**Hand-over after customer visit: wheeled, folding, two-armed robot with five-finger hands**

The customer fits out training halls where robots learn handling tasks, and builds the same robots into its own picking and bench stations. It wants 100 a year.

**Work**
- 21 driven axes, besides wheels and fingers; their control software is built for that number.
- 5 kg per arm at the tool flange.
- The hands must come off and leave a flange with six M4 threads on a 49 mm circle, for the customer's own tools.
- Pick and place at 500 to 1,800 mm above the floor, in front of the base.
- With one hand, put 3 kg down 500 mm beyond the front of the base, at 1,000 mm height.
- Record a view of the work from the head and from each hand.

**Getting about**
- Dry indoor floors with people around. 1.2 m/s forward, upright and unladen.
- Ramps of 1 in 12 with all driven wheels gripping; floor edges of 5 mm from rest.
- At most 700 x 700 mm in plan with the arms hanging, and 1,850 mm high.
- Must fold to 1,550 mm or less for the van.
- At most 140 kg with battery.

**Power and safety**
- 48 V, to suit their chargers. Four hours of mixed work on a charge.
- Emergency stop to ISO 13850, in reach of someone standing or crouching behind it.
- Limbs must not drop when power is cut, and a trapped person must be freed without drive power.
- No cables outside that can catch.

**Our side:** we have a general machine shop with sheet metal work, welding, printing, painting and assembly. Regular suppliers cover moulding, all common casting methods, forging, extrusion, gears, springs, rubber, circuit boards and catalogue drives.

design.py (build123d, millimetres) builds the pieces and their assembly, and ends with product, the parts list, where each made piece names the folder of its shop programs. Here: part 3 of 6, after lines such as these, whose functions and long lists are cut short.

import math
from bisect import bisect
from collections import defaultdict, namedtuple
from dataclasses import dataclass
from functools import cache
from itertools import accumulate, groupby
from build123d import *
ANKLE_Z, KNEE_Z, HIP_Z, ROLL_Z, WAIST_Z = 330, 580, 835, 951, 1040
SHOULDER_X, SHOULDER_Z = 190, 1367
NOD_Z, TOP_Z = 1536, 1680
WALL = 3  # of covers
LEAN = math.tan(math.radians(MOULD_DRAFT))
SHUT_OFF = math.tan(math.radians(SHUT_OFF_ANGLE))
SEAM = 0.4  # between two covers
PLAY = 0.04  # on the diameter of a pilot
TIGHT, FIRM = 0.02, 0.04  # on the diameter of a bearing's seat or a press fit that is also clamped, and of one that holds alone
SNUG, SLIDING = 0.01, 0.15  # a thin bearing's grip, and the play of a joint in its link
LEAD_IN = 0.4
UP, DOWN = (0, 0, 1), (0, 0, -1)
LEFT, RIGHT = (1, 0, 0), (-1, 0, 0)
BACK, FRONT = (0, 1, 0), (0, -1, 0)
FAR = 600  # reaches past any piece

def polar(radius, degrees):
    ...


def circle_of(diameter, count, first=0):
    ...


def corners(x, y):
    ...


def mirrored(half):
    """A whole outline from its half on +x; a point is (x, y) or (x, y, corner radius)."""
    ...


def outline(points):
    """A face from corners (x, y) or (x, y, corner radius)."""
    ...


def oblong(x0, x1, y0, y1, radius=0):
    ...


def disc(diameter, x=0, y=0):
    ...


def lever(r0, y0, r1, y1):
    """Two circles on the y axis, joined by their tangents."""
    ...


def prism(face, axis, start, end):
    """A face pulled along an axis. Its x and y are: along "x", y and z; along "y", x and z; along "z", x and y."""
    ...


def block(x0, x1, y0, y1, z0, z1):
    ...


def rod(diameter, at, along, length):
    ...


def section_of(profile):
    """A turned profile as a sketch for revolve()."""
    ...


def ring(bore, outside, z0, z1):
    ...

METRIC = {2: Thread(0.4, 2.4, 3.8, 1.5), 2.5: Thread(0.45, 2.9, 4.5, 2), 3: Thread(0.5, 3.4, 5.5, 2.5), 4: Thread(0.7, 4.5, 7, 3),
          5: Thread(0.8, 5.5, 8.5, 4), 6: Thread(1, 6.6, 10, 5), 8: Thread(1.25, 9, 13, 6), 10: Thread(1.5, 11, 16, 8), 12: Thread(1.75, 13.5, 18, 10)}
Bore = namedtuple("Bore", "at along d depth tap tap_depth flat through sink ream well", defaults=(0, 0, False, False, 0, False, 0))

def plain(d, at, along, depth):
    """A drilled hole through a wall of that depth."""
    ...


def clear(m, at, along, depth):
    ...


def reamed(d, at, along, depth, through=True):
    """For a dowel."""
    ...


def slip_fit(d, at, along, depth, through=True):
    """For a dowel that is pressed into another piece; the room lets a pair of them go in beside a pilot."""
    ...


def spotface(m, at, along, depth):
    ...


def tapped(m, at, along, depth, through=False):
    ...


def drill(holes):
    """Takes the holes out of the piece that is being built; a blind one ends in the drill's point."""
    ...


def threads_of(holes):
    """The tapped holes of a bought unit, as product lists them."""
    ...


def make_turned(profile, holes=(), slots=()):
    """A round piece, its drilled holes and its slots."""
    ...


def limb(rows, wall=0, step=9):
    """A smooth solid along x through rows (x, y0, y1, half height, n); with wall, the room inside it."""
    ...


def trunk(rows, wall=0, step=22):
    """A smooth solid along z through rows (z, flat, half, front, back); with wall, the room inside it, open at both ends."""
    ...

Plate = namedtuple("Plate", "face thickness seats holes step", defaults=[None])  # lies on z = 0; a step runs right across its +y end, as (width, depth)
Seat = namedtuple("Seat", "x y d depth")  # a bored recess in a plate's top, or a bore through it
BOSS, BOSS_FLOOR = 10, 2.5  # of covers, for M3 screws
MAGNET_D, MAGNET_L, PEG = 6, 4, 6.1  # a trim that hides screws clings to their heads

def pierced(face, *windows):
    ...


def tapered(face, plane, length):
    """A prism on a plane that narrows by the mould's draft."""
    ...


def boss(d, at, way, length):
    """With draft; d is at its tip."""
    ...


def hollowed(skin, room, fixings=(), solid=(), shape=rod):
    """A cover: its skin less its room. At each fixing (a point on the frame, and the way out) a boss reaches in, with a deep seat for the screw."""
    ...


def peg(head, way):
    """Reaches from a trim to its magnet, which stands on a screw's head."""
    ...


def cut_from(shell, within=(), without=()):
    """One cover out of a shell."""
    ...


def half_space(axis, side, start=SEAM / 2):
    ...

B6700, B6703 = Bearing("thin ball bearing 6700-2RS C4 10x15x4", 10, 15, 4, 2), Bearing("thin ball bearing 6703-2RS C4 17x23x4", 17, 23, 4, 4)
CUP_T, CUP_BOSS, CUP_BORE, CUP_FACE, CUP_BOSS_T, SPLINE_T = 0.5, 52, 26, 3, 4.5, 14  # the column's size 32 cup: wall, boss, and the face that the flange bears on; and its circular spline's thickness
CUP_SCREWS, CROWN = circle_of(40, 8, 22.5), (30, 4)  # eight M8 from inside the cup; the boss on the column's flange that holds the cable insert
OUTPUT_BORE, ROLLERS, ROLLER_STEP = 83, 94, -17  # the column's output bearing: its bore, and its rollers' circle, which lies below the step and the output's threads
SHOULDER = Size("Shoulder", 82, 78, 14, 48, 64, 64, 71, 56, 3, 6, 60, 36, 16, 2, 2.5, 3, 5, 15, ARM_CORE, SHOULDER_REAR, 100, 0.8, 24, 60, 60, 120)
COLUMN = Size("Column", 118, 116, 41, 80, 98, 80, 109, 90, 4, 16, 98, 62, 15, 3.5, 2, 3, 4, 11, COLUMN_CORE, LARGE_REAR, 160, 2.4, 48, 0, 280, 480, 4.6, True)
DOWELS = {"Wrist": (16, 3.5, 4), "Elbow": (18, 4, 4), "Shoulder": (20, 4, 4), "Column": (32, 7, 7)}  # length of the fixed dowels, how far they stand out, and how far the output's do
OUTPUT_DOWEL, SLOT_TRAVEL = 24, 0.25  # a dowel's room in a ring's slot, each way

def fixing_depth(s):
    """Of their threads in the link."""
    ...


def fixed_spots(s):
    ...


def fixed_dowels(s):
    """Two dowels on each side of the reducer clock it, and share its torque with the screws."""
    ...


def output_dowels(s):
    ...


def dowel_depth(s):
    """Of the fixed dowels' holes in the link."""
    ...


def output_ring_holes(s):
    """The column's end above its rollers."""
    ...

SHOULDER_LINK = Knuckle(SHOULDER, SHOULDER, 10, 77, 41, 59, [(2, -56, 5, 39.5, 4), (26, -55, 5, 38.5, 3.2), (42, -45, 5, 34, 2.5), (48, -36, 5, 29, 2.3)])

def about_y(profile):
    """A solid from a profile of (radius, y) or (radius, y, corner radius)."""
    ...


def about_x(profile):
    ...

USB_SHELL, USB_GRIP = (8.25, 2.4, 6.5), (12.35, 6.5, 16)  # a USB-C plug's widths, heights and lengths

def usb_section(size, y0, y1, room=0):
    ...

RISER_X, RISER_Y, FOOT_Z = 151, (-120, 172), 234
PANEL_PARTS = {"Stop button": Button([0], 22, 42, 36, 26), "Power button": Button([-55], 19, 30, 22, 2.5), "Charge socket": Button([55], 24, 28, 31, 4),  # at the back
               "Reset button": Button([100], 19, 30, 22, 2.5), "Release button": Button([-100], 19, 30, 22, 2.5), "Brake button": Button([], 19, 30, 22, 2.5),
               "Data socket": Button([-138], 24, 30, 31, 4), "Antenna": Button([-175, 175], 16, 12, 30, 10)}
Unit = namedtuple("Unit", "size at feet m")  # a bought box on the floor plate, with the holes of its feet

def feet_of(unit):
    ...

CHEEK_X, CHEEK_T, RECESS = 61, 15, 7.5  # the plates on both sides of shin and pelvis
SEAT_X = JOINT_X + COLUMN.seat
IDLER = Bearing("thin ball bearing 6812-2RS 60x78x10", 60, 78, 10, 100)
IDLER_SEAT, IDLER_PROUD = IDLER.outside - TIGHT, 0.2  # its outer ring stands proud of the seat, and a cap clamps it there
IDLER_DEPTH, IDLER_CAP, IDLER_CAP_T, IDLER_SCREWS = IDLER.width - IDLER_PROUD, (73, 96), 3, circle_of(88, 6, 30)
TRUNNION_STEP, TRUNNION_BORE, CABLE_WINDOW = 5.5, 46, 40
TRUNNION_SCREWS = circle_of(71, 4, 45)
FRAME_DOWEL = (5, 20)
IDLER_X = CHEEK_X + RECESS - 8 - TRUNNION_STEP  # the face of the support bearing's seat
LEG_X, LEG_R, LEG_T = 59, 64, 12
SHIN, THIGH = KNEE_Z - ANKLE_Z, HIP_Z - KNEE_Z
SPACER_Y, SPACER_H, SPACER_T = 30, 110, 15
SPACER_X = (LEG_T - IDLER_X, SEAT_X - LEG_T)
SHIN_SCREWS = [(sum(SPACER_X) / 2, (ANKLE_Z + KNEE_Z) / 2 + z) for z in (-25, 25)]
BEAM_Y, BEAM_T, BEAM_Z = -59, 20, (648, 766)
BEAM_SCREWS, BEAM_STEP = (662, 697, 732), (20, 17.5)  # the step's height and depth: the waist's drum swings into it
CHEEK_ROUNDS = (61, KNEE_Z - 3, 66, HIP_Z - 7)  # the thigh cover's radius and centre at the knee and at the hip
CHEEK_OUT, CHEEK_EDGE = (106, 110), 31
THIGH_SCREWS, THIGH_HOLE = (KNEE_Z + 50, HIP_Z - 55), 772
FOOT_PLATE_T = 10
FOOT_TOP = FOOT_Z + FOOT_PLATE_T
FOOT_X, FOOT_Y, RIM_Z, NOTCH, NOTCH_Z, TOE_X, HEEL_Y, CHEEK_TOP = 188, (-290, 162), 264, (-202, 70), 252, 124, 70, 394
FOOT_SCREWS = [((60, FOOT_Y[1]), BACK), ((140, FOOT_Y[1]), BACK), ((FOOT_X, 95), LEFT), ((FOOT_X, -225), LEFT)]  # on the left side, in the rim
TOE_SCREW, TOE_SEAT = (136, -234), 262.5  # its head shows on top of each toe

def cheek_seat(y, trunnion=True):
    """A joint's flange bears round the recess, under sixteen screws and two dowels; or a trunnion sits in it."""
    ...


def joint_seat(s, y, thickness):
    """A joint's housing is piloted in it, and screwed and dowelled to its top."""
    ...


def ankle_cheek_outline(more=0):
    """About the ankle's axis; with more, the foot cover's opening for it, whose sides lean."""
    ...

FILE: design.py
def foot_body(inset):
    """The left half of the foot, where its side view, its front view and its plan meet. It is moulded from above, and fits the plate at the plate's top."""
    (front, back), i, low = FOOT_Y, inset, FOOT_Z - inset
    side = outline([(front + i - 1, low), (back - i + 1, low), (back - i + 1, RIM_Z - i - 8), (back - i - 4, RIM_Z - i, 6 - i), (132 - i, RIM_Z + 1 - i, 18 + i), (112 - i, CHEEK_TOP - i, 14 - i), (-5 + i / 3, CHEEK_TOP - i, 50 - i),
                    (-172 + i / 3, RIM_Z + 4 - i, 130 + i), (front + i + 4, RIM_Z + 1 - i, 6 - i), (front + i - 1, RIM_Z - i - 7)])
    end = outline([(-10, low - 1), (FAR, low - 1), (FAR, RIM_Z - 9 - i), (107 - i, RIM_Z + 2 - i, 42 + i), (100 - i, FAR), (-10, FAR)])
    i, floor = inset - 20 * LEAN, Plane.XY.offset(FOOT_TOP - 20)
    plan = outline([(-9, back + 5), (-9, HEEL_Y - 30), (CHEEK_X + i, HEEL_Y - 30), (CHEEK_X + i, -110, 200 - i), (TOE_X + i, front + 20), (TOE_X + i, front - 5), (FOOT_X + 5, front - 5), (FOOT_X + 5, back + 5)])
    rim = outline([(-12, front + i), (FOOT_X - i, front + i, 30 - i), (FOOT_X - i, back - i, 25 - i), (-12, back - i)])
    heel = Solid.extrude(floor * oblong(-30, CHEEK_X + i, 0, HEEL_Y + inset - 20 * SHUT_OFF, 5 + i), Vector(LEAN, SHUT_OFF, 1) * 200)  # its front leans back behind the shin
    return (prism(side, "x", -20, FAR) & prism(end, "y", -FAR, FAR) & tapered(plan, floor, 200) & tapered(rim, floor, 200)) - heel


def foot_cover_holes(side):
    return [clear(3, (side * (x + way[0] * 0.2), y + way[1] * 0.2, FOOT_Z + FOOT_PLATE_T / 2), (-side * way[0], -way[1], 0), WALL + 0.5) for (x, y), way in FOOT_SCREWS]


def on_side(part, side):
    """A left piece as it is, or its mirror image for the right."""
    return part if side > 0 else mirror(part, Plane.YZ)


def toe_well():
    return boss(6.4, (*TOE_SCREW, TOE_SEAT), UP, 20)


def foot_notch():
    flare = (NOTCH_Z - FOOT_Z + 1) * SHUT_OFF
    return prism(outline([(NOTCH[0] - flare, FOOT_Z - 1), (NOTCH[1] + flare, FOOT_Z - 1), (NOTCH[1], NOTCH_Z), (NOTCH[0], NOTCH_Z)]), "x", FOOT_X - 20, FAR)


def between_toes(end):
    """The foot plate's room, from the front back to end."""
    return prism(outline([(-FAR, FOOT_Z - 1), (TOE_X + 0.1 + (FOOT_PLATE_T + 1) * SHUT_OFF, FOOT_Z - 1), (TOE_X + 0.1, FOOT_TOP), (-FAR, FOOT_TOP)]), "y", -FAR, end)


def ankle_opening():
    return prism(Pos(0, ANKLE_Z) * ankle_cheek_outline(0.5), "x", 0, CHEEK_X + CHEEK_T)


def foot_shell():
    front, back = FOOT_Y
    room, toe_hole = foot_body(WALL) - boss(BOSS, (*TOE_SCREW, FOOT_TOP), UP, 30), toe_well() + boss(METRIC[3].clear, (*TOE_SCREW, TOE_SEAT + 1), DOWN, 21)
    return cut_from(foot_body(0), [half_space("x", 1)], [room, toe_hole, between_toes(front + WALL + 1), block(-FAR, FOOT_X - 40, front + WALL + 0.1, back - WALL - 1, 0, FOOT_TOP), foot_notch(), ankle_opening()])


def make_foot_cover(side):
    with BuildPart() as cover:
        add(foot_shell())
        drill(foot_cover_holes(1))
    return on_side(cover.part, side)


def trunnion_profile():
    """z = 0 lies in the cheek's recess. It slides in its bearing, so only the reducer's bearing locates the link along the axis."""
    bore, disc_r, stub, end = TRUNNION_BORE / 2, (COLUMN.spigot - PLAY) / 2, (IDLER.bore - TIGHT) / 2, 8 + TRUNNION_STEP + IDLER.width + 1
    return [(bore, 0, 1), (disc_r, 0, LEAD_IN), (disc_r, 8, LEAD_IN), (stub, 8), (stub, end, LEAD_IN), (bore, end, 1)]


def trunnion_holes():
    return [tapped(5, (x, y, 0), UP, 8, through=True) for x, y in TRUNNION_SCREWS]


def bearing_cap():
    return Plate(pierced(disc(IDLER_CAP[1]), disc(IDLER_CAP[0]), *[disc(METRIC[3].clear, *spot) for spot in IDLER_SCREWS]), IDLER_CAP_T, [], [])


def spacer_screws():
    """Through both shin plates, from the ankle's axis."""
    return [(side * (SPACER_Y + SPACER_T / 2), SHIN / 2 + y) for side in (1, -1) for y in (-42, 42)]


def shin_plate(driven):
    face = pierced(lever(LEG_R - 4, 0, LEG_R - 4, SHIN), oblong(-22, 22, 72, SHIN - 72, 15), *([] if driven else [disc(IDLER.outside - 5, 0, y) for y in (0, SHIN)]))
    holes = [clear(6, (*spot, LEG_T), DOWN, LEG_T) for spot in spacer_screws()]
    holes += [slip_fit(FRAME_DOWEL[0], (side * (SPACER_Y + SPACER_T / 2), SHIN / 2, LEG_T), DOWN, LEG_T) for side in (1, -1)]  # they hold both plates' seats in line
    if not driven:
        holes += [tapped(3, (a, y + b, LEG_T), DOWN, LEG_T, through=True) for a, b in IDLER_SCREWS for y in (0, SHIN)]
        return Plate(face, LEG_T, [Seat(0, y, IDLER_SEAT, IDLER_DEPTH) for y in (0, SHIN)], holes + [spotface(6, (*spot, LEG_T), DOWN, 6.5) for spot in spacer_screws()])
    (ankle, ankle_holes), (knee, knee_holes) = (joint_seat(COLUMN, y, LEG_T) for y in (0, SHIN))
    return Plate(face, LEG_T, [ankle, knee], holes + ankle_holes + knee_holes)


def shin_spacer():
    """About its middle."""
    half = (SPACER_X[1] - SPACER_X[0]) / 2
    holes = [tapped(6, (side * half, y, SPACER_T / 2), (-side, 0, 0), 16) for side in (1, -1) for y in (-42, 42)]
    holes += [reamed(FRAME_DOWEL[0], (side * half, 0, SPACER_T / 2), (-side, 0, 0), FRAME_DOWEL[1] - LEG_T + 2, False) for side in (1, -1)]
    holes += [clear(3, (0, y, SPACER_T), DOWN, SPACER_T) for y in (-25, 25)] + [tapped(3, (0, y, SPACER_T), DOWN, 7) for y in (-12, 12)]
    return Plate(oblong(-half, half, -SPACER_H / 2, SPACER_H / 2), SPACER_T, [], holes)


def sleeve(face, inset):
    solid = prism(face, "x", inset - LEG_X, LEG_X - inset)
    return solid.chamfer(3.5 - 0.6 * inset, None, [e for e in solid.edges() if abs(e.center().X) > 1 and e.center().Z < ROLL_Z])


def shin_fixings():
    return [((sum(SPACER_X) / 2, SPACER_Y + SPACER_T, (ANKLE_Z + KNEE_Z) / 2 + z), BACK) for z in (-12, 12)]


def shin_body(inset):
    """Its sides lean in from the seam, for the mould."""
    wedge = outline(mirrored([(LEG_X - inset - 70 * LEAN, -70), (LEG_X - inset, 0), (LEG_X - inset - 70 * LEAN, 70)]))
    return sleeve(lever(LEG_R - inset, ANKLE_Z, LEG_R - inset, KNEE_Z), inset) & prism(wedge, "z", 0, TOP_Z)


def shin_openings():
    return [rod(COLUMN.rim + 1.4, (-FAR, 0, z), LEFT, 2 * FAR) for z in (ANKLE_Z, KNEE_Z)]


def make_shin_cover(side):
    """side -1 is the front, which is screwed on from inside."""
    posts = [boss(7, (x, -SPACER_Y - SPACER_T, z), FRONT, 50) for x, z in SHIN_SCREWS]
    shell = hollowed(shin_body(0), shin_body(WALL), shin_fixings(), posts, boss)
    return cut_from(shell, [half_space("y", side)], shin_openings() + [boss(2.2, (x, WALL - LEG_R, z), BACK, LEG_R - SPACER_Y - SPACER_T) for x, z in SHIN_SCREWS])


def cheek_outline(inset):
    knee_r, knee_z, hip_r, hip_z = CHEEK_ROUNDS
    return lever(knee_r - inset, knee_z, hip_r - inset, hip_z)


def cheek_edge(z):
    """A point on the thigh plate's rear edge, and the way out there, as (y, z)."""
    knee_r, knee_z, hip_r, hip_z = CHEEK_ROUNDS
    way = polar(1, math.degrees(math.asin((knee_r - hip_r) / (hip_z - knee_z))))
    return ((knee_r - WALL - (z - knee_z) * way[1]) / way[0], z), way


def thigh_plate():
    """From the knee's axis; the same on both sides."""
    (knee, knee_holes), (hip, hip_holes) = cheek_seat(0), cheek_seat(THIGH)
    face = pierced(Pos(0, -KNEE_Z) * cheek_outline(WALL), disc(CABLE_WINDOW), disc(CABLE_WINDOW, 0, THIGH), oblong(-30, 30, 66, THIGH - 66, 20))
    holes = [clear(6, (side * (BEAM_Y + BEAM_T / 2), z - KNEE_Z, CHEEK_T), DOWN, CHEEK_T) for side in (1, -1) for z in BEAM_SCREWS]
    holes += [plain(5, (side * (BEAM_Y + BEAM_T / 2), THIGH_HOLE - KNEE_Z, CHEEK_T), DOWN, CHEEK_T) for side in (1, -1)]
    holes += [tapped(3, (side * y, z - KNEE_Z, CHEEK_T / 2), (-side * way[0], -way[1], 0), 6.5) for (y, z), way in map(cheek_edge, THIGH_SCREWS) for side in (1, -1)]
    return Plate(face, CHEEK_T, [knee, hip], knee_holes + hip_holes + holes)


def thigh_beam():
    """The white panel between the cheeks."""
    return Plate(oblong(-CHEEK_X, CHEEK_X, BEAM_Z[0] - KNEE_Z, BEAM_Z[1] - KNEE_Z), BEAM_T, [],
                 [tapped(6, (side * CHEEK_X, z - KNEE_Z, BEAM_T / 2), (-side, 0, 0), 17) for side in (1, -1) for z in BEAM_SCREWS], BEAM_STEP)


def thigh_body(inset):
    """It fits the thigh plate at the plate's outer face."""
    slope = outline([(CHEEK_X - inset, KNEE_Z - 100), (CHEEK_OUT[0] - inset, KNEE_Z - 100), (CHEEK_OUT[1] - inset, HIP_Z + 100), (CHEEK_X - inset, HIP_Z + 100)])
    solid = (tapered(cheek_outline(inset - 20 * LEAN), Plane.YZ.offset(CHEEK_X + CHEEK_T - 20), 80) & prism(slope, "y", -FAR, FAR)).solid()
    return solid.fillet(CHEEK_EDGE - inset, solid.faces().sort_by(Axis.X)[-1].edges())


def thigh_cover_holes(side):
    return [clear(3, (side * (CHEEK_X + CHEEK_T / 2), y, z), (0, *way), WALL + 0.5) for (y, z), way in map(cheek_edge, THIGH_SCREWS)]


def make_thigh_cover(side):
    with BuildPart() as cover:
        add(thigh_body(0))
        add(thigh_body(WALL), mode=Mode.SUBTRACT)
        drill(thigh_cover_holes(1))
    return on_side(cover.part, side)


# ---------------------------------------------------------------- pelvis and waist
PELVIS_R, PELVIS_TOP, PELVIS_FILLET = 58, 892, 11
YOKE_Y = 61  # the yoke plates' inner faces
ROLL_Y = YOKE_Y - COLUMN.rim_top  # the roll joint's plane, in front of the column
ROLL_SEAT_Y, ROLL_IDLER_Y = -ROLL_Y - COLUMN.seat, YOKE_Y + RECESS - 8 - TRUNNION_STEP
YAW_PLATE_TOP, YOKE_LEDGE = WAIST_Z - 0.5, 3  # the yaw plate lies in a step of both yoke plates
YAW_Z, YAW_PLATE_Z = YAW_PLATE_TOP + COLUMN.rim_top, YAW_PLATE_TOP - CHEEK_T  # the yaw joint hangs from the chest, output down
YOKE_SCREWS, YOKE_DOWEL, DRUM_SCREWS = (-22, 0, 22), 11, (-28, 28)
YOKE_WINDOW = (48, 70)  # above the roll axis, for the cables
DRUM_R, DRUM_Y, BADGE_R, WAIST_R, SKIRT_HEM = 74, 86, 57, 90, 916
PELVIS_DUCT, PELVIS_LIP, GEAR_ROOM = (-35, 35), 2, COLUMN.gear + 1
PELVIS_SCREWS, PELVIS_SCREW_LEAN = (-6, 6), 22.5


def pelvis_outlines():
    """The block seen from the side and from the front."""
    side = disc(2 * PELVIS_R, 0, HIP_Z) + oblong(ROLL_SEAT_Y, ROLL_IDLER_Y, HIP_Z, ROLL_Z + PELVIS_R + 1)
    front = disc(2 * PELVIS_R, 0, ROLL_Z) + oblong(-IDLER_X, SEAT_X, HIP_Z - PELVIS_R - 1, ROLL_Z)
    hollow = lambda face, *spots: face.face().fillet_2d(PELVIS_FILLET, [face.face().vertices().sort_by_distance(spot)[0] for spot in spots])
    return hollow(side, (ROLL_SEAT_Y, HIP_Z + 54, 0), (ROLL_IDLER_Y, HIP_Z + 22, 0)), hollow(front, (SEAT_X, ROLL_Z - 54, 0), (-IDLER_X, ROLL_Z - 18, 0))


def pelvis_fixings(side):
    way = (0, *polar(1, -90 + side * PELVIS_SCREW_LEAN))
    return [((x, way[1] * PELVIS_R, HIP_Z + way[2] * PELVIS_R), way) for x in PELVIS_SCREWS]


def pelvis_holes():
    holes = [tapped(COLUMN.m, (SEAT_X, a, HIP_Z + b), RIGHT, fixing_depth(COLUMN)) for a, b in fixed_spots(COLUMN)] + [tapped(COLUMN.m, (a, ROLL_SEAT_Y, ROLL_Z + b), BACK, fixing_depth(COLUMN)) for a, b in fixed_spots(COLUMN)]
    holes += [slip_fit(COLUMN.m, at, way, dowel_depth(COLUMN), False) for a, b in fixed_dowels(COLUMN) for at, way in (((SEAT_X, a, HIP_Z + b), RIGHT), ((a, ROLL_SEAT_Y, ROLL_Z + b), BACK))]
    holes += [tapped(3, at, tuple(-v for v in way), PELVIS_R - COLUMN.body / 2 + 0.2, through=True) for side in (1, -1) for at, way in pelvis_fixings(side)]
    holes += [tapped(3, at, way, 8) for a, b in IDLER_SCREWS for at, way in (((-IDLER_X, a, HIP_Z + b), LEFT), ((a, ROLL_IDLER_Y, ROLL_Z + b), FRONT))]
    return holes + [Bore((*PELVIS_DUCT, ROLL_Z + PELVIS_R), DOWN, 18, ROLL_Z + PELVIS_R - HIP_Z - 24)]


def pelvis_bore(length):
    """(radius, depth) from the joint's seat to the support bearing."""
    motor, seat, floor = (COLUMN.body + SLIDING) / 2, IDLER_SEAT / 2, length - IDLER_DEPTH
    return [(0, -PELVIS_FILLET - 1), (GEAR_ROOM / 2, -PELVIS_FILLET - 1), (GEAR_ROOM / 2, 0), (motor + LEAD_IN, 0), (motor, LEAD_IN), (motor, floor - PELVIS_LIP), (seat - 2.5, floor - PELVIS_LIP),
            (seat - 2.5, floor), (seat, floor), (seat, length - LEAD_IN), (seat + LEAD_IN, length), (0, length)]

def make_pelvis_block():
    """Holds the hip joint below and the roll joint across it above"""
    side, front = pelvis_outlines()
    with BuildPart() as pelvis:
        add(prism(side, "x", -FAR, FAR))
        add(prism(front, "y", -FAR, FAR), mode=Mode.INTERSECT)
        add(Pos(0, 0, HIP_Z) * about_x([(r, SEAT_X - depth) for r, depth in pelvis_bore(SEAT_X + IDLER_X)]), mode=Mode.SUBTRACT)
        add(Pos(0, 0, ROLL_Z) * about_y([(r, ROLL_SEAT_Y + depth) for r, depth in pelvis_bore(ROLL_IDLER_Y - ROLL_SEAT_Y)]), mode=Mode.SUBTRACT)
        drill(pelvis_holes())
    return pelvis.part


def make_pelvis_cover():
    """The front half; turned round, it is the back."""
    shell = hollowed(*[sleeve(lever(LEG_R - i, HIP_Z, LEG_R - i, ROLL_Z + 60), i) for i in (0, WALL)], pelvis_fixings(-1))
    return cut_from(shell, [half_space("y", -1), half_space("z", -1, -PELVIS_TOP)], [rod(2 * PELVIS_R, (-40, 0, HIP_Z), LEFT, 80), *[rod(COLUMN.rim + 1.4, (side * 40, 0, HIP_Z), (side, 0, 0), FAR) for side in (1, -1)]]
                    + [half_space("z", 1, HIP_Z + 10) & block(-FAR, FAR, -30, 30, 0, TOP_Z)])


def yoke_plate():
    """About the roll axis; one before the pelvis and one behind."""
    seat, holes = cheek_seat(0)
    top, r, wall = YAW_PLATE_TOP - ROLL_Z, 52, CHEEK_T - YOKE_LEDGE
    face = outline(mirrored([(r, -r, r - 0.5), (r, 30, 30), (30, top)]))
    holes += [clear(6, (x, top - CHEEK_T / 2, wall), DOWN, wall) for x in YOKE_SCREWS] + [slip_fit(FRAME_DOWEL[0], (YOKE_DOWEL, top - CHEEK_T / 2, wall), DOWN, wall)]
    holes += [tapped(3, (x, 0, CHEEK_T - RECESS), DOWN, CHEEK_T - RECESS, through=True) for x in DRUM_SCREWS]
    return Plate(pierced(face, disc(CABLE_WINDOW), oblong(-12, 12, *YOKE_WINDOW, 4)), CHEEK_T, [seat], holes, (CHEEK_T, YOKE_LEDGE))


def yaw_plate():
    """Its screws come in level, from before and behind."""
    (seat, holes), end = cheek_seat(0, False), YOKE_Y + YOKE_LEDGE
    holes += [tapped(6, (x, side * end, CHEEK_T / 2), (0, -side, 0), 15) for x in YOKE_SCREWS for side in (1, -1)]
    holes += [reamed(FRAME_DOWEL[0], (side * YOKE_DOWEL, side * end, CHEEK_T / 2), (0, -side, 0), FRAME_DOWEL[1] - CHEEK_T + YOKE_LEDGE + 2, False) for side in (1, -1)]
    return Plate(pierced(outline(mirrored([(30, -end), (58, -36, 20), (58, 36, 20), (30, end)])), disc(CABLE_WINDOW)), CHEEK_T, [seat], holes)


def slab(low, high):
    """Between two heights that draw together from the waist cover's seam to its front."""
    return prism(outline([(1, low - LEAN), (1, high + LEAN), (-100, high - 100 * LEAN), (-100, low + 100 * LEAN)]), "x", -FAR, FAR)


def waist_body(inset):
    """The front half of a flared skirt, a drum about the roll axis, and the ring under the belly."""
    i, ring_z = inset, WAIST_Z - 20
    skirt = Plane((0, 0, 0), x_dir=UP, z_dir=FRONT) * limb([(SKIRT_HEM - i, i - 133, 133 - i, 79 - i, 2.5), (ring_z + 4, i - 85, 85 - i, 76 - i, 2.1)], step=30)
    bib = tapered(outline(mirrored([(DRUM_R - 1 - i, ROLL_Z + 8), (44 - i, WAIST_Z + 1 + i)])), Plane.XZ, DRUM_Y - i) & rod(2 * (WAIST_R + 8 - i), (0, 0, 0), UP, TOP_Z)
    top = rod(2 * (WAIST_R - i), (0, 0, 0), UP, TOP_Z) & slab(ring_z + i, WAIST_Z + 1 + i) & half_space("y", 1, i - DRUM_Y)
    drum = about_y([(0, i - DRUM_Y), (DRUM_R - i - DRUM_Y * LEAN, i - DRUM_Y, 4 - i), (DRUM_R - i, 0), (0, 0)])
    return (skirt & slab(SKIRT_HEM - i, TOP_Z)).fuse(Pos(0, 0, ROLL_Z) * drum, bib, top) & slab(0, WAIST_Z + i) & half_space("y", -1, 0)


def badge_recess():
    return rod(2 * BADGE_R + 1, (0, 1 - DRUM_Y, ROLL_Z), FRONT, 5)


def drum_fixings(side):
    return [((x, side * (YOKE_Y + CHEEK_T), ROLL_Z), (0, side, 0)) for x in DRUM_SCREWS]


def make_waist_cover():
    """The front half; turned round, it is the back. The slots under the ring let the joints' heat out."""
    shell = hollowed(waist_body(0), waist_body(WALL), drum_fixings(-1), shape=boss)
    vent = outline([(0, WAIST_Z - 33.6), (0, WAIST_Z - 21), (-52, WAIST_Z - 21.6, 2), (-52, WAIST_Z - 33, 2)])
    return cut_from(shell, [half_space("y", -1)], [prism(vent, "x", -FAR, FAR), badge_recess(), slab(0, SKIRT_HEM) & half_space("y", 1, -LEG_R - 2)])


def make_waist_disc():
    """Hides the waist cover's screws."""
    head = YOKE_Y + CHEEK_T + BOSS_FLOOR + 3 - (DRUM_Y - 1)
    with BuildPart() as trim:
        revolve(section_of([(0, 0), (BADGE_R, 0), (BADGE_R, 2, 0.6), (0, 2)]), Axis.Z)
        add([rod(MAGNET_D + 0.3, (x, 0, head), UP, MAGNET_L) for x in DRUM_SCREWS], mode=Mode.SUBTRACT)
    return trim.part


# ---------------------------------------------------------------- chest
ARM_X = SHOULDER_X - SHOULDER_LINK.collar - SHOULDER.rim_top  # the plane of the first arm joint
ARM_SEAT_X = ARM_X + SHOULDER.seat
FRAME_Y, CHEST_T, CHEST_TOP = 48, 10, 1414  # the frame's two plates
FRAME_OUT = FRAME_Y + CHEST_T
CHEST_FLOOR_Z = YAW_Z - COLUMN.seat
CHEST_FOOT = CHEST_FLOOR_Z + LEG_T
FLOOR_SCREWS, SHOULDER_SCREWS, SHELF_SCREWS, SHELF_T = (-34, 34), (1302, 1335, 1384), (-20, 20), 8
GROMMET, SHELF_WAYS = 12, (0, 30)  # for the cables to neck and head
EYE_SCREWS, EYE_TOP = [(x, 1392) for x in (-24, 24)], 1484
COWL_SCREWS = [(y, 1302) for y in (-12, 12)]
# rows: z, half width of the flat breast, half width, front, back
CHEST_ROWS = [(1120, 45, 102, 117, 90), (1148, 47, 106, 124, 91), (1185, 51, 114, 135, 92), (1246, 58, 127, 151, 93), (1295, 60, 134, 160, 95), (1340, 60, 137, 156, 97),
              (1375, 59, 137, 144, 96), (1400, 58, 135, 127, 93), (1420, 54, 128, 104, 85), (1438, 42, 110, 74, 73), (1452, 26, 77, 58, 58), (1466, 14, 47, 44, 44), (1488, 9, 33, 32, 32), (1530, 8, 30, 29, 29)]
YOKE_TOP = 1477  # unscrewed, the yoke slides up the neck and frees the front and the back
BELLY_ROWS = [(WAIST_Z + 1.5, 34, 92, 92, 88), (1150, 43, 99, 113, 85)]
NECKLINE = [(-FAR, 1386), (-160, 1386), (-50, 1431, 60), (40, 1412, 60), (FAR, 1412)]  # (y, z): the black yoke lies above
HEM = [(-FAR, 1148), (-118, 1148), (-30, 1125, 60), (FAR, 1125)]
PANEL_SEAM, UPPER_SEAM = 1246, 1340
CHEST_CAMERA_Z, CHEST_CAMERA_Y, CHEST_EYE, BACK_EYE = 1312, -129, (-148, 1269), (89, 1345)
BREAST_SCREWS = [(x, z) for x in (-56, 56) for z in (1291, 1332)]
APRON_SCREWS = [(x, 1168) for x in (-40, 40)]
FLANK_SCREWS = [(69, 1182), (86, 1266)]
BELLY_SCREW = (26, 1116)
CHEST_STOP, STOP_PAD = 1172, (88, 93)  # the second stop button, at hand height on the back, and the faces of its seat
BRAKE_BUTTONS, BRAKE_PAD = {"left": (34, 1345), "right": (-34, 1345), "column": (0, 1308)}, (93, 98)  # each frees the brakes of one limb, as (x, z); and the faces of their seats
YOKE_BOSSES = [(x, y) for x in (-62, 62) for y in (-FRAME_Y - CHEST_T / 2, FRAME_Y + CHEST_T / 2)]
CONVERTER = Unit((120, 70, 42), (0, 1222), corners(40, 42), 4)  # on the rear plate, as (x, z)
CONTROLLER = Unit((96, 70, 30), (0, 1222), corners(40, 42), 4)  # on the front plate
FUSE_BLOCK = Unit((64, 36, 22), CONVERTER.at, [(40, 0), (-40, 0)], 4)  # under the back cover


def chest_floor():
    seat, holes = joint_seat(COLUMN, 0, LEG_T)
    return Plate(oblong(-58, 58, -62, 62, 16), LEG_T, [seat], holes + [clear(5, (x, side * (FRAME_Y + CHEST_T / 2), LEG_T), DOWN, LEG_T) for x in FLOOR_SCREWS for side in (1, -1)])


def chest_plate():
    """Lies flat with y up, from the chest's floor; one in front and one behind."""
    face = outline(mirrored([(20, 1260, 14), (20, CHEST_FOOT), (44, CHEST_FOOT), (44, 1112, 20), (77, 1165, 20), (ARM_SEAT_X, 1290, 20), (ARM_SEAT_X, 1394, 4), (86, CHEST_TOP, 4)]))  # it straddles the yaw joint
    through = lambda m, spots: [tapped(m, (x, z - CHEST_FOOT, CHEST_T), DOWN, CHEST_T, through=True) for x, z in spots]
    holes = through(3, BREAST_SCREWS + APRON_SCREWS + [(side * x, z) for x, z in (*FLANK_SCREWS, BELLY_SCREW) for side in (1, -1)]) + through(4, feet_of(CONVERTER) + feet_of(FUSE_BLOCK)) + through(6, EYE_SCREWS)
    holes += [clear(5, (side * (ARM_SEAT_X - CHEST_T / 2), z - CHEST_FOOT, CHEST_T), DOWN, CHEST_T) for side in (1, -1) for z in SHOULDER_SCREWS]
    holes += [clear(4, (x, CHEST_TOP - SHELF_T / 2 - CHEST_FOOT, CHEST_T), DOWN, CHEST_T) for x in SHELF_SCREWS]
    holes += [tapped(5, (x, 0, CHEST_T / 2), BACK, 14) for x in FLOOR_SCREWS] + [tapped(3, (x, CHEST_TOP - CHEST_FOOT, CHEST_T / 2), FRONT, 7) for x, y in YOKE_BOSSES if y > 0]
    return Plate(Pos(0, -CHEST_FOOT) * pierced(face, oblong(-42, 42, 1278, 1376, 14)), CHEST_T, [], holes)


def shoulder_plate():
    """About the first arm joint's axis."""
    seat, holes = joint_seat(SHOULDER, 0, CHEST_T)
    holes += [tapped(5, (side * FRAME_Y, z - SHOULDER_Z, CHEST_T / 2), (-side, 0, 0), 11.5 if z < 1380 else 8.5) for side in (1, -1) for z in SHOULDER_SCREWS]
    holes += [tapped(3, (y, z - SHOULDER_Z, CHEST_T), DOWN, CHEST_T, through=True) for y, z in COWL_SCREWS]
    return Plate(outline(mirrored([(FRAME_Y, -75, 3), (FRAME_Y, 26, 3), (26, 44, 10)])), CHEST_T, [seat], holes)


def make_grommet(hole, length):
    r = hole / 2
    return make_turned([(r - 1.2, -1), (r + 0.6, -1), (r + 0.6, 0), (r + 0.15, 0), (r + 0.15, length), (r - 1.2, length)])


def neck_shelf():
    holes = [tapped(4, (x, side * FRAME_Y, SHELF_T / 2), (0, -side, 0), 11) for x in SHELF_SCREWS for side in (1, -1)]
    return Plate(pierced(oblong(-32, 32, -FRAME_Y, FRAME_Y), *[disc(GROMMET, 0, y) for y in SHELF_WAYS]), SHELF_T, [], holes + [clear(2.5, (*spot, SHELF_T), DOWN, SHELF_T) for spot in SERVO_FEET])


def lifting_eye():
    """The black loop behind the neck, from the height of its screws."""
    z = EYE_SCREWS[0][1]
    face = outline(mirrored([(36, -10, 6), (36, 50, 20), (52, EYE_TOP - z, 5)]))
    reliefs = [disc(10, x, CHEST_TOP - SHELF_T / 2 - z) for x in SHELF_SCREWS]
    return Plate(pierced(face, outline(mirrored([(29, 58, 3), (37, EYE_TOP - z - 12, 4)])), *reliefs), SHELF_T, [], [clear(6, (x, 0, SHELF_T), DOWN, SHELF_T) for x, _ in EYE_SCREWS])


def on_frame(spots, side):
    """Fixings on the outer face of the front (-1) or the rear (1) plate."""
    return [((x, side * FRAME_OUT, z), (0, side, 0)) for x, z in spots]


def flank_fixings(side):
    return on_frame([(side * x, z) for x, z in FLANK_SCREWS], 1)


YOKE_FIXINGS = [((x, y, CHEST_TOP), UP) for x, y in YOKE_BOSSES]


def armhole(inset):
    return lever(12 - inset, 1272, 50 - inset, SHOULDER_Z + 6)


def eye_screws(y, z):
    return [(x, y, z) for x in (-11.5, 11.5)]


@cache
def chest_shell():
    (front_y, front_z), (back_y, back_z) = CHEST_EYE, BACK_EYE
    fixings = on_frame(BREAST_SCREWS + APRON_SCREWS, -1) + on_frame(BREAST_SCREWS + APRON_SCREWS, 1) + flank_fixings(1) + flank_fixings(-1) + YOKE_FIXINGS
    pads = [block(-48.5, 48.5, -FAR, CHEST_CAMERA_Y + WALL, CHEST_CAMERA_Z - 13, CHEST_CAMERA_Z + 13), block(-16, 16, -FAR, front_y, front_z - 10, front_z + 10), block(-16, 16, back_y, FAR, back_z - 10, back_z + 10)]
    shell = hollowed(trunk(CHEST_ROWS, step=17), trunk(CHEST_ROWS, WALL, 17), fixings, pads, boss)
    shell -= [block(-45.3, 45.3, CHEST_CAMERA_Y - 25.3, CHEST_CAMERA_Y, CHEST_CAMERA_Z - 14, CHEST_CAMERA_Z + 14), rod(14.6, (0, front_y + 1, front_z), FRONT, 30), rod(14.6, (0, back_y - 1, back_z), BACK, 30),
              *[rod(1.7, at, FRONT, 6) for at in eye_screws(*CHEST_EYE)], *[rod(1.7, at, BACK, 6) for at in eye_screws(*BACK_EYE)]]
    shell -= block(-45.3, 45.3, CHEST_CAMERA_Y - 1, CHEST_CAMERA_Y + WALL + 1, CHEST_CAMERA_Z - 14, CHEST_CAMERA_Z - 5)  # the camera comes in from below
    shell -= [prism(oblong(-41, 41, CHEST_CAMERA_Z - 9, CHEST_CAMERA_Z + 9, 8.5), "y", -FAR, CHEST_CAMERA_Y - 20), *[rod(METRIC[3].clear, (x, CHEST_CAMERA_Y - 1, CHEST_CAMERA_Z), BACK, 5) for x in (-22.5, 22.5)]]
    return shell - [prism(outline([*HEM, (FAR, 0), (-FAR, 0)]), "x", -FAR, FAR), *[prism(armhole(-SEAM), "x", *sorted((side * (ARM_SEAT_X + 2), side * FAR))) for side in (1, -1)]]


def yoke_region(more=0):
    above = prism(outline([*[(y, z - more, *r) for y, z, *r in NECKLINE], (FAR, TOP_Z), (-FAR, TOP_Z)]), "x", -FAR, FAR)
    return above.fuse(*[rod(BOSS + 0.4, (x, y, z - 1), UP, 30) for (x, y, z), _ in YOKE_FIXINGS])


def flank_region(side, more=0):
    half = [(44 - more, 1100), (67 - more, 1284 + more, 60), (112 - more, 1316 + more, 70), (FAR, 1340 + more), (FAR, 1100)]
    return prism(outline([(side * x, *rest) for x, *rest in half]), "y", -FAR, FAR)


def make_chest_front():
    groove = block(-52, 52, -FAR, -155.2, UPPER_SEAM - 0.4, UPPER_SEAM + 0.4)
    return cut_from(chest_shell(), [half_space("y", -1), half_space("z", 1, PANEL_SEAM + SEAM)], [yoke_region(SEAM), flank_region(1, SEAM), flank_region(-1, SEAM), groove])


def make_chest_apron():
    return cut_from(chest_shell(), [half_space("y", -1), half_space("z", -1, -PANEL_SEAM + SEAM)], [flank_region(1, SEAM), flank_region(-1, SEAM)])


def make_chest_back():
    """With louvres over the converter, and seats for the stop button and the brake buttons"""
    louvres = [prism(oblong(-32, 32, z - 1.5, z + 1.5, 1.4), "y", FRAME_OUT + 10, FAR) for z in range(1200, 1271, 10)]
    seats = [(0, CHEST_STOP, PANEL_PARTS["Stop button"].bore, STOP_PAD), *[(*spot, PANEL_PARTS["Brake button"].bore, BRAKE_PAD) for spot in BRAKE_BUTTONS.values()]]
    seated = chest_shell().fuse(*[rod(bore + 14, (x, inside, z), BACK, outside - inside) for x, z, bore, (inside, outside) in seats])
    holes = [rod(d, (x, inside + start, z), BACK, length) for x, z, bore, (inside, _) in seats for d, start, length in ((bore + 0.5, 0, 20), (bore + 10, -6, 6))]
    return cut_from(seated, [half_space("y", 1)], [yoke_region(SEAM), flank_region(1, SEAM), flank_region(-1, SEAM), *louvres, *holes])


def make_flank(side):
    return on_side(cut_from(chest_shell(), [flank_region(1)]), side)


def make_yoke():
    return cut_from(chest_shell(), [yoke_region()], [half_space("z", 1, YOKE_TOP), block(-52.5, 52.5, FRAME_OUT - SEAM, FRAME_OUT + SHELF_T + SEAM, 0, TOP_Z)])


def cowl_fixings(side):
    return [((side * ARM_SEAT_X, y, z), (side, 0, 0)) for y, z in COWL_SCREWS]


def make_cowl():
    """The black collar round the left shoulder; turned round, the right."""
    face = ARM_X + SHOULDER.rim_top - 0.5
    skin = prism(armhole(0), "x", ARM_SEAT_X, face)
    shell = hollowed(skin.fillet(4, skin.faces().sort_by(Axis.X)[-1].edges()), prism(armhole(WALL), "x", 0, face - WALL), cowl_fixings(1))
    return cut_from(shell, [], [rod(SHOULDER.rim + 1.5, (0, 0, SHOULDER_Z), LEFT, FAR), *[block(0, ARM_SEAT_X + 3, *sorted((side * 20, side * FAR)), 0, TOP_Z) for side in (1, -1)]])


def belly_fixings(side):
    return [fixing for plate in (1, -1) for fixing in on_frame([(side * BELLY_SCREW[0], BELLY_SCREW[1])], plate)]


def make_belly(side):
    return on_side(cut_from(hollowed(trunk(BELLY_ROWS), trunk(BELLY_ROWS, WALL), belly_fixings(1)), [half_space("x", 1)]), side)


def belly_front():
    """The plane of the belly's flat front; y runs up it."""
    (z0, _, _, y0, _), (z1, _, _, y1, _) = BELLY_ROWS
    return Plane((0, -y0, z0), x_dir=LEFT, z_dir=(0, z0 - z1, y0 - y1))


def belly_heads():
    """The tops of the two screws under the belly plate."""
    return [(side * BELLY_SCREW[0], -FRAME_OUT - BOSS_FLOOR - 3, BELLY_SCREW[1]) for side in (1, -1)]


def make_belly_plate():
    """Hides the seam and the screws of the belly."""
    with BuildPart() as plate:
        extrude(outline(mirrored([(33, 0.5, 2), (41.5, 107, 2)])), WALL, dir=UP)
        chamfer(plate.edges().group_by(Axis.Z)[-1], 1.2)
        add([belly_front().to_local_coords(peg(head, FRONT)) & block(-FAR, FAR, -FAR, FAR, -FAR, 1) for head in belly_heads()])
    return plate.part


# ---------------------------------------------------------------- neck and head
SERVO_D, SERVO_L, HORN_D, HORN_T = 36, 44, 24, 4
SERVO_FEET, HORN_SCREWS = circle_of(28, 4, 45), circle_of(15, 4, 45)
NECK_FOOT, NECK_COLLAR = CHEST_TOP + SERVO_L + HORN_T, 1489
FORK_X, BARREL_D = (30.5, 39), 46
NOD_SEAT = FORK_X[0] - HORN_T - SERVO_L
NECK_DUCT_X = NOD_SEAT - 4.3
HEAD_CAMERA_Z, BULKHEAD_Y, VISOR_Y, FACE_Y, FACE_Z = 1632, (-58, -52), -74, -89, (1508, 1659)
HEAD_SCREWS = [(x, z) for x in (-26, 26) for z in (1582, 1608)]
VISOR_HEADS = [(x, BULKHEAD_Y[0] - 0.83 * 2.9, z) for x, z in HEAD_SCREWS]  # the tops of those screws
PIN_SCREWS = circle_of(17, 2)


def servo_holes():
    return [tapped(2.5, (*spot, 0), UP, 6) for spot in SERVO_FEET]


def horn_holes():
    return [tapped(2.5, (*spot, SERVO_L + HORN_T), DOWN, 6) for spot in HORN_SCREWS]


def make_servo():
    return make_turned([(4, 0), (SERVO_D / 2, 0, 0.5), (SERVO_D / 2, SERVO_L, 0.5), (HORN_D / 2 + 0.1, SERVO_L), (HORN_D / 2 + 0.1, SERVO_L - 6.1), (4, SERVO_L - 6.1)], servo_holes())


def make_horn():
    return make_turned(ring(8, HORN_D, SERVO_L - 6, SERVO_L + HORN_T), horn_holes())


def make_neck():
    """Stands on the yaw servo and holds the pitch servo."""
    end = FORK_X[0] - 0.5
    with BuildPart() as neck:
        revolve(section_of([(0, NECK_FOOT), (20, NECK_FOOT), (31, YOKE_TOP - 2), (31, NECK_COLLAR), (29, NECK_COLLAR + 10), (20, NECK_COLLAR + 22), (16, NOD_Z - 8), (0, NOD_Z - 8)]), Axis.Z)
        add(rod(BARREL_D, (-end, 0, NOD_Z), LEFT, 2 * end))
        add([rod(SERVO_D + 0.4, (NOD_SEAT, 0, NOD_Z), LEFT, FAR), rod(B6700.outside + PLAY, (-FAR, 0, NOD_Z), LEFT, FAR - end + B6700.width), rod(12.5, (-FAR, 0, NOD_Z), LEFT, FAR)], mode=Mode.SUBTRACT)
        add([rod(9, (0, 0, NECK_FOOT), UP, 45), rod(22, (0, 0, NECK_FOOT + 6), UP, NOD_Z - NECK_FOOT + 20), rod(10, (0, 0, NECK_COLLAR + 12), (-1, 0, 1.1), 36), rod(8, (NECK_DUCT_X, 0, NOD_Z - 14), UP, 50)], mode=Mode.SUBTRACT)
        drill([clear(2.5, (*spot, NECK_FOOT), UP, 6) for spot in HORN_SCREWS])
        drill([hole for y, z in SERVO_FEET for hole in (clear(2.5, (-end, y, NOD_Z + z), LEFT, end + NOD_SEAT), spotface(2.5, (-end, y, NOD_Z + z), LEFT, end + NOD_SEAT - 5))])
    return neck.part


def neck_washer():
    """Spreads the load of the neck's screws over the nylon."""
    return Plate(pierced(disc(21), disc(9)), 2, [], horn_washer_holes())


def pin_holes():
    return [plain(2.4, (*spot, 2), DOWN, 2) for spot in PIN_SCREWS]


def horn_washer_holes():
    return [clear(2.5, (*spot, 2), DOWN, 2) for spot in HORN_SCREWS]


HORN_WASHER = [(0, 0), (11, 0), (11, 2, 0.5), (0, 2)]
PIN_SHOULDER = FORK_X[0] - FORK_X[1] - 0.5
PIN_R = (B6700.bore - TIGHT) / 2  # it slides in its bearing: the servo locates the head along the axis
NECK_PIN = [(0, PIN_SHOULDER - B6700.width), (PIN_R, PIN_SHOULDER - B6700.width, 0.3), (PIN_R, PIN_SHOULDER), (5.9, PIN_SHOULDER, 0.3), (5.9, 0), (11, 0), (11, 2, 0.5), (0, 2)]


def skull_body(inset):
    i, r = inset, BARREL_D / 2 - inset
    side = outline([(BULKHEAD_Y[1] + i, 1572), (-r, 1560), (-r, NOD_Z - r, r - 0.5), (r, NOD_Z - r, r - 0.5), (r, 1598, 30), (32 - i, 1628, 20), (16 - i, TOP_Z - i, 12 - i), (-45 + i, TOP_Z - i, 10 - i), (BULKHEAD_Y[1] + i, 1660)])
    front = outline(mirrored([(FORK_X[1] - i, 1490), (FORK_X[1] - i, 1596, 30), (48 - i, 1630, 30), (48 - i, TOP_Z + 0.2 - i, 9 - i)]))
    return prism(side, "x", -FAR, FAR) & prism(front, "y", -FAR, FAR)


def make_skull():
    """The black core of the head, forked over the neck."""
    posts = [rod(8, (x, -FAR, z), BACK, FAR + BULKHEAD_Y[1] + 12) for x, z in HEAD_SCREWS]
    with BuildPart() as skull:
        add(hollowed(skull_body(0), skull_body(WALL), solid=[block(-FAR, FAR, -FAR, FAR, 0, 1569), *posts]))
        add([block(-FORK_X[0], FORK_X[0], -FAR, FAR, 0, 1566), prism(oblong(-28, 10, -20, 12, 8), "z", 1560, 1580), block(-34, 34, -FAR, BULKHEAD_Y[1] + WALL + 1, HEAD_CAMERA_Z - 8, HEAD_CAMERA_Z + 8)], mode=Mode.SUBTRACT)
        add([rod(1.7, (-FORK_X[1], y, NOD_Z + z), LEFT, 8) for y, z in PIN_SCREWS], mode=Mode.SUBTRACT)
        add([rod(12, (0, 0, NOD_Z), RIGHT, FAR), *[rod(2.4, (x, BULKHEAD_Y[1], z), BACK, 10) for x, z in HEAD_SCREWS]], mode=Mode.SUBTRACT)
        drill([clear(2.5, (FORK_X[1], y, NOD_Z + z), RIGHT, FORK_X[1] - FORK_X[0]) for y, z in HORN_SCREWS])
    return skull.part


def shield(inset):
    """The head seen from the front."""
    return outline(mirrored([(43 - inset, FACE_Z[0] + inset, 30 - inset), (57 - inset, 1556, 150 - inset), (64 - inset, FACE_Z[1] - inset, 12 - inset)]))


def make_face_frame():
    """The white rim of the face, swept back over the temples."""
    side = outline([(VISOR_Y, 1490), (-71, 1490), (-71, 1512, 20), (-48, 1572, 90), (-22, 1616, 60), (34, 1642, 10), (40, 1670), (VISOR_Y, 1670)])
    with BuildPart() as rim:
        add(prism(shield(0), "y", VISOR_Y, FAR))
        add([prism(shield(WALL + 1), "y", -FAR, BULKHEAD_Y[0]), prism(shield(WALL + 1), "y", BULKHEAD_Y[1], FAR), block(-48.5, 48.5, BULKHEAD_Y[1], FAR, 1600, TOP_Z)], mode=Mode.SUBTRACT)
        add(prism(side, "x", -FAR, FAR), mode=Mode.INTERSECT)
        add(block(-36, 36, BULKHEAD_Y[0] - 1, FAR, 1515, 1568), mode=Mode.SUBTRACT)
        add([rod(BOSS, at, FRONT, 12) - rod(PEG + 0.6, at, FRONT, 12) for at in [(x, BULKHEAD_Y[0], z) for x, z in HEAD_SCREWS]])  # sockets for the visor's pegs
        drill([clear(3, (x, BULKHEAD_Y[0], z), BACK, 6) for x, z in HEAD_SCREWS + [(x, HEAD_CAMERA_Z) for x in (-22.5, 22.5)]])
        add(Pos(0, 0, HEAD_CAMERA_Z) * usb_section(USB_GRIP, *BULKHEAD_Y, 1), mode=Mode.SUBTRACT)
    return rim.part


def make_visor():
    """Crowned, with a window for the depth camera."""
    def dome(wall):
        return Solid.make_loft([Plane.XZ.offset(-y) * shield(inset).outer_wire() for y, inset in ((VISOR_Y + wall / 4, wall), (VISOR_Y - 7, wall + 0.6), (FACE_Y + 3.5 + 0.6 * wall, 3 + 0.8 * wall), (FACE_Y + wall, 9 + 0.3 * wall))])

    with BuildPart() as visor:
        add(dome(0))
        add(dome(2.4), mode=Mode.SUBTRACT)
        add([peg(head, FRONT) & half_space("y", 1, FACE_Y + 1) for head in VISOR_HEADS])
        add(prism(oblong(-41, 41, HEAD_CAMERA_Z - 9, HEAD_CAMERA_Z + 9, 8.5), "y", -FAR, VISOR_Y), mode=Mode.SUBTRACT)
    return visor.part


# ---------------------------------------------------------------- putting it together
pieces, places, bodies = {}, defaultdict(list), defaultdict(list)
joins, joints, couples, drives, cables = [], [], [], [], []
WHITE, GREY, BLACK = "#e6e9ee paint", "#8b939e paint", "#17181d paint"
ALUMINIUM, CASTING, STEEL, NYLON = "aluminium 6061-T6", "aluminium A356", "mild steel S235", "PA12"


def made(name, material, finish, **more):
    pieces.setdefault(name, {"folder": name.lower().replace(" ", "_"), "material": material, "finish": finish, **more})
    return name


def bought(name, sold_as, material, finish, grams, holes=(), **more):
    pieces.setdefault(name, {"bought": sold_as, "material": material, "finish": finish, "grams": grams, **({"threads": threads_of(holes)} if holes else {}), **more})
    return name


def frame_at(origin, x, z):
    return Plane(origin, x_dir=x, z_dir=z).location


def spot_in(frame, point):
    return [round(v, 3) for v in (frame * Pos(*point)).position]


def way_in(frame, way):
    return [round(v, 6) for v in (frame * Pos(*way)).position - frame.position]


def copy_of(name, place, body):
    places[name].append(place)
    bodies[body].append(f"{name}-{len(places[name])}")
    return bodies[body][-1]


class Bench:
    """One group of the assembly order. Places and ways are given in its frame."""

    def __init__(self, name, body, frame=Location(), steps=None):
        self.name, self.body, self.frame, self.steps = name, body, frame, [] if steps is None else steps

    def on(self, body=None, frame=None):
        """The same group, going on with another body or frame."""
        return Bench(self.name, body or self.body, self.frame if frame is None else frame, self.steps)

    def step(self, copies, way, travel):
        """way is the side that they come from, or a list of moves."""
        route = {"path": [way_in(self.frame, move) for move in way]} if isinstance(way, list) else {"from": way_in(self.frame, way), "travel": travel}
        self.steps.append({"put": copies, **(route if self.steps else {})})

    def put(self, name, place=Location(), way=UP, travel=100):
        copy = copy_of(name, self.frame * place, self.body)
        self.step([copy], way, travel)
        return copy

    def put_all(self, name, spots, way=UP, travel=100):
        copies = [copy_of(name, self.frame * place, self.body) for place in spots]
        self.step(copies, way, travel)
        return copies

    def put_unit(self, parts, place=Location(), way=UP, travel=100):
        """The parts (name, body) of one bought unit."""
        copies = [copy_of(name, self.frame * place, body) for name, body in parts]
        self.step(copies, way, travel)
        return copies

    def put_bearing(self, b, inner_body, outer_body, place, way, travel=100):
        size = b.name.split()[-1]
        return self.put_unit([(bought(f"Bearing {size} inner ring", b.name, "bearing steel 100Cr6", "steel", 0.35 * b.grams), inner_body),
                              (bought(f"Bearing {size} outer ring", b.name, "bearing steel 100Cr6", "steel", 0.65 * b.grams), outer_body)], place, way, travel)

    def put_group(self, other, way=UP, travel=100):
        self.steps.append({"group": other.name, "steps": other.steps})
        self.steps.append({"put": ["@" + other.name], "from": way_in(self.frame, way), "travel": travel} if len(self.steps) > 1 else {"put": ["@" + other.name]})

    def screws(self, size, seats, way=UP, kind="Screw", travel=40, path=None):
        """Screws whose heads bear at the seats and look along way."""
        name = f"{kind} {size}"
        pieces.setdefault(name, {"bought": {"Screw": "ISO4762", "Button screw": "ISO7380", "Countersunk screw": "ISO10642", "Tapping screw": "TAPPING", "Set screw": "ISO4026"}[kind] + " " + size})
        return self.put_all(name, [Plane(seat, z_dir=way).location for seat in seats], path or way, travel)


def dowels(bench, d, length, tops, seat, way=UP, travel=40):
    """Pressed into one piece. They slide in the others, whose holes are slotted or reamed a little over."""
    name = f"Dowel {d}x{length}"
    pieces.setdefault(name, {"bought": f"ISO2338 {d}x{length}"})
    joins.extend([dowel, seat, "press"] for dowel in bench.put_all(name, [Plane(top, z_dir=way).location * Pos(0, 0, -length) for top in tops], way, travel))


def cling(bench, name, finish, place, way, heads, screws):
    """Puts on a trim whose magnets cling to the heads of screws."""
    pieces.setdefault("Magnet", {"bought": f"MAGNET {MAGNET_D}x{MAGNET_L}"})
    trim = Bench(f"{name} {len(places[name]) + 1}".lower(), bench.body, bench.frame)
    copy = trim.put(made(name, NYLON, finish), place)
    for magnet, screw in zip(trim.put_all("Magnet", [Plane(head, z_dir=way).location for head in heads], tuple(-v for v in way), 20), screws):
        joins.extend([[magnet, copy, "glue"], [magnet, screw, "magnet"]])
    bench.put_group(trim, way)


def hinge(name, on, moves, frame, span=None, **more):
    """About the frame's z axis."""
    joints.append({"name": name, "type": "hinge", "on": on, "moves": moves, "at": spot_in(frame, (0, 0, 0)), "axis": way_in(frame, UP), **({"range": list(span)} if span else {}), **more})


def cable(d, finish, *stretches):
    """Each stretch is a body, a frame, and pairs of a point and a heading in that frame."""
    cables.append({"d": d, "finish": finish, "through": [[body, spot_in(frame, p), way_in(frame, Vector(way).normalized())] for body, frame, *marks in stretches for p, way in marks]})


MODULE_GRAMS = {  # flexspline, rigid ring, wave generator, stator, rotor, brake
    "Wrist": (52, 48, 26, 42, 13, 25), "Elbow": (95, 85, 58, 105, 32, 67), "Shoulder": (135, 115, 105, 190, 80, 145), "Column": (110, 560, 400, 550, 250, 450)}


def dowelled_flange(bench, s, output, material, finish):
    """A group aside: the flange lies on an anvil as it takes its dowels. Returns the flange and the group."""
    head = Bench(f"{bench.name} output", output, bench.frame)
    flange = head.put(made(f"{s.name} output flange", material, finish))
    dowels(head, s.m, OUTPUT_DOWEL, at_height(output_dowels(s), s.land + DOWELS[s.name][2]), flange)
    return flange, head


def hat_reducer(bench, s, rotor_body, output):
    """Comes whole, with its bearing, and goes onto the motor shaft. Returns the wave generator, the rigid ring, the flange and its group."""
    g_flex, g_rigid, g_wave, *_ = MODULE_GRAMS[s.name]
    reducer = f"strain wave reducer {s.gear} x {s.gear_length}, {s.ratio}:1, {s.rated} N m mean and {s.peak} N m peak, with crossed-roller output bearing and a ground seal land of 58 HRC on its hub"
    wave, _, rigid_ring = bench.put_unit([(bought(f"{s.name} wave generator", reducer, "bearing steel 100Cr6", "steel", g_wave), rotor_body),
                                          (bought(f"{s.name} flexspline", reducer, "alloy steel 42CrMo4", "steel", g_flex), bench.body),
                                          (bought(f"{s.name} rigid ring", reducer, "alloy steel 42CrMo4", "steel", g_rigid, output_ring_holes(s)), output)], travel=60)
    return wave, rigid_ring, *dowelled_flange(bench, s, output, "aluminium 7075-T6", "aluminium")


def cup_reducer(bench, s, rotor_body, output):
    """The wave generator goes onto the motor shaft. Flange, bearing, cup and spline are built aside, to be lowered over it. Returns the wave generator, the cup, the flange and that group."""
    g_cup, g_spline, g_wave, *_ = MODULE_GRAMS[s.name]
    reducer = f"strain wave reducer, cup-type component set size 32, high torque, {s.ratio}:1, {s.rated} N m mean and {s.peak} N m peak, spline {s.gear} across, with a ground seal land of 58 HRC on its hub"
    bearing = f"sealed crossed-roller output bearing {OUTPUT_BORE} x {s.gear}, with both rings drilled and slotted"
    wave = bench.on(rotor_body).put(bought(f"{s.name} wave generator", reducer, "bearing steel 100Cr6", "steel", g_wave), travel=60)
    flange, head = dowelled_flange(bench, s, output, "steel C45", "blackened steel")
    head.put_unit([(bought("Output bearing inner ring", bearing, "bearing steel 100Cr6", "steel", 360, output_ring_holes(s)), output),
                   (bought("Output bearing outer ring", bearing, "bearing steel 100Cr6", "steel", 540), bench.body)], way=DOWN, travel=40)
    cup = head.put(bought(f"{s.name} flexspline", reducer, "alloy steel 42CrMo4", "steel", g_cup), way=DOWN, travel=60)
    head.screws("M8x12", at_height(CUP_SCREWS, CUP_FACE - CUP_BOSS_T), DOWN, travel=60)
    head.on(bench.body).put(bought(f"{s.name} rigid ring", reducer, "ductile iron", "steel", g_spline), way=DOWN, travel=30)
    return wave, cup, flange, head
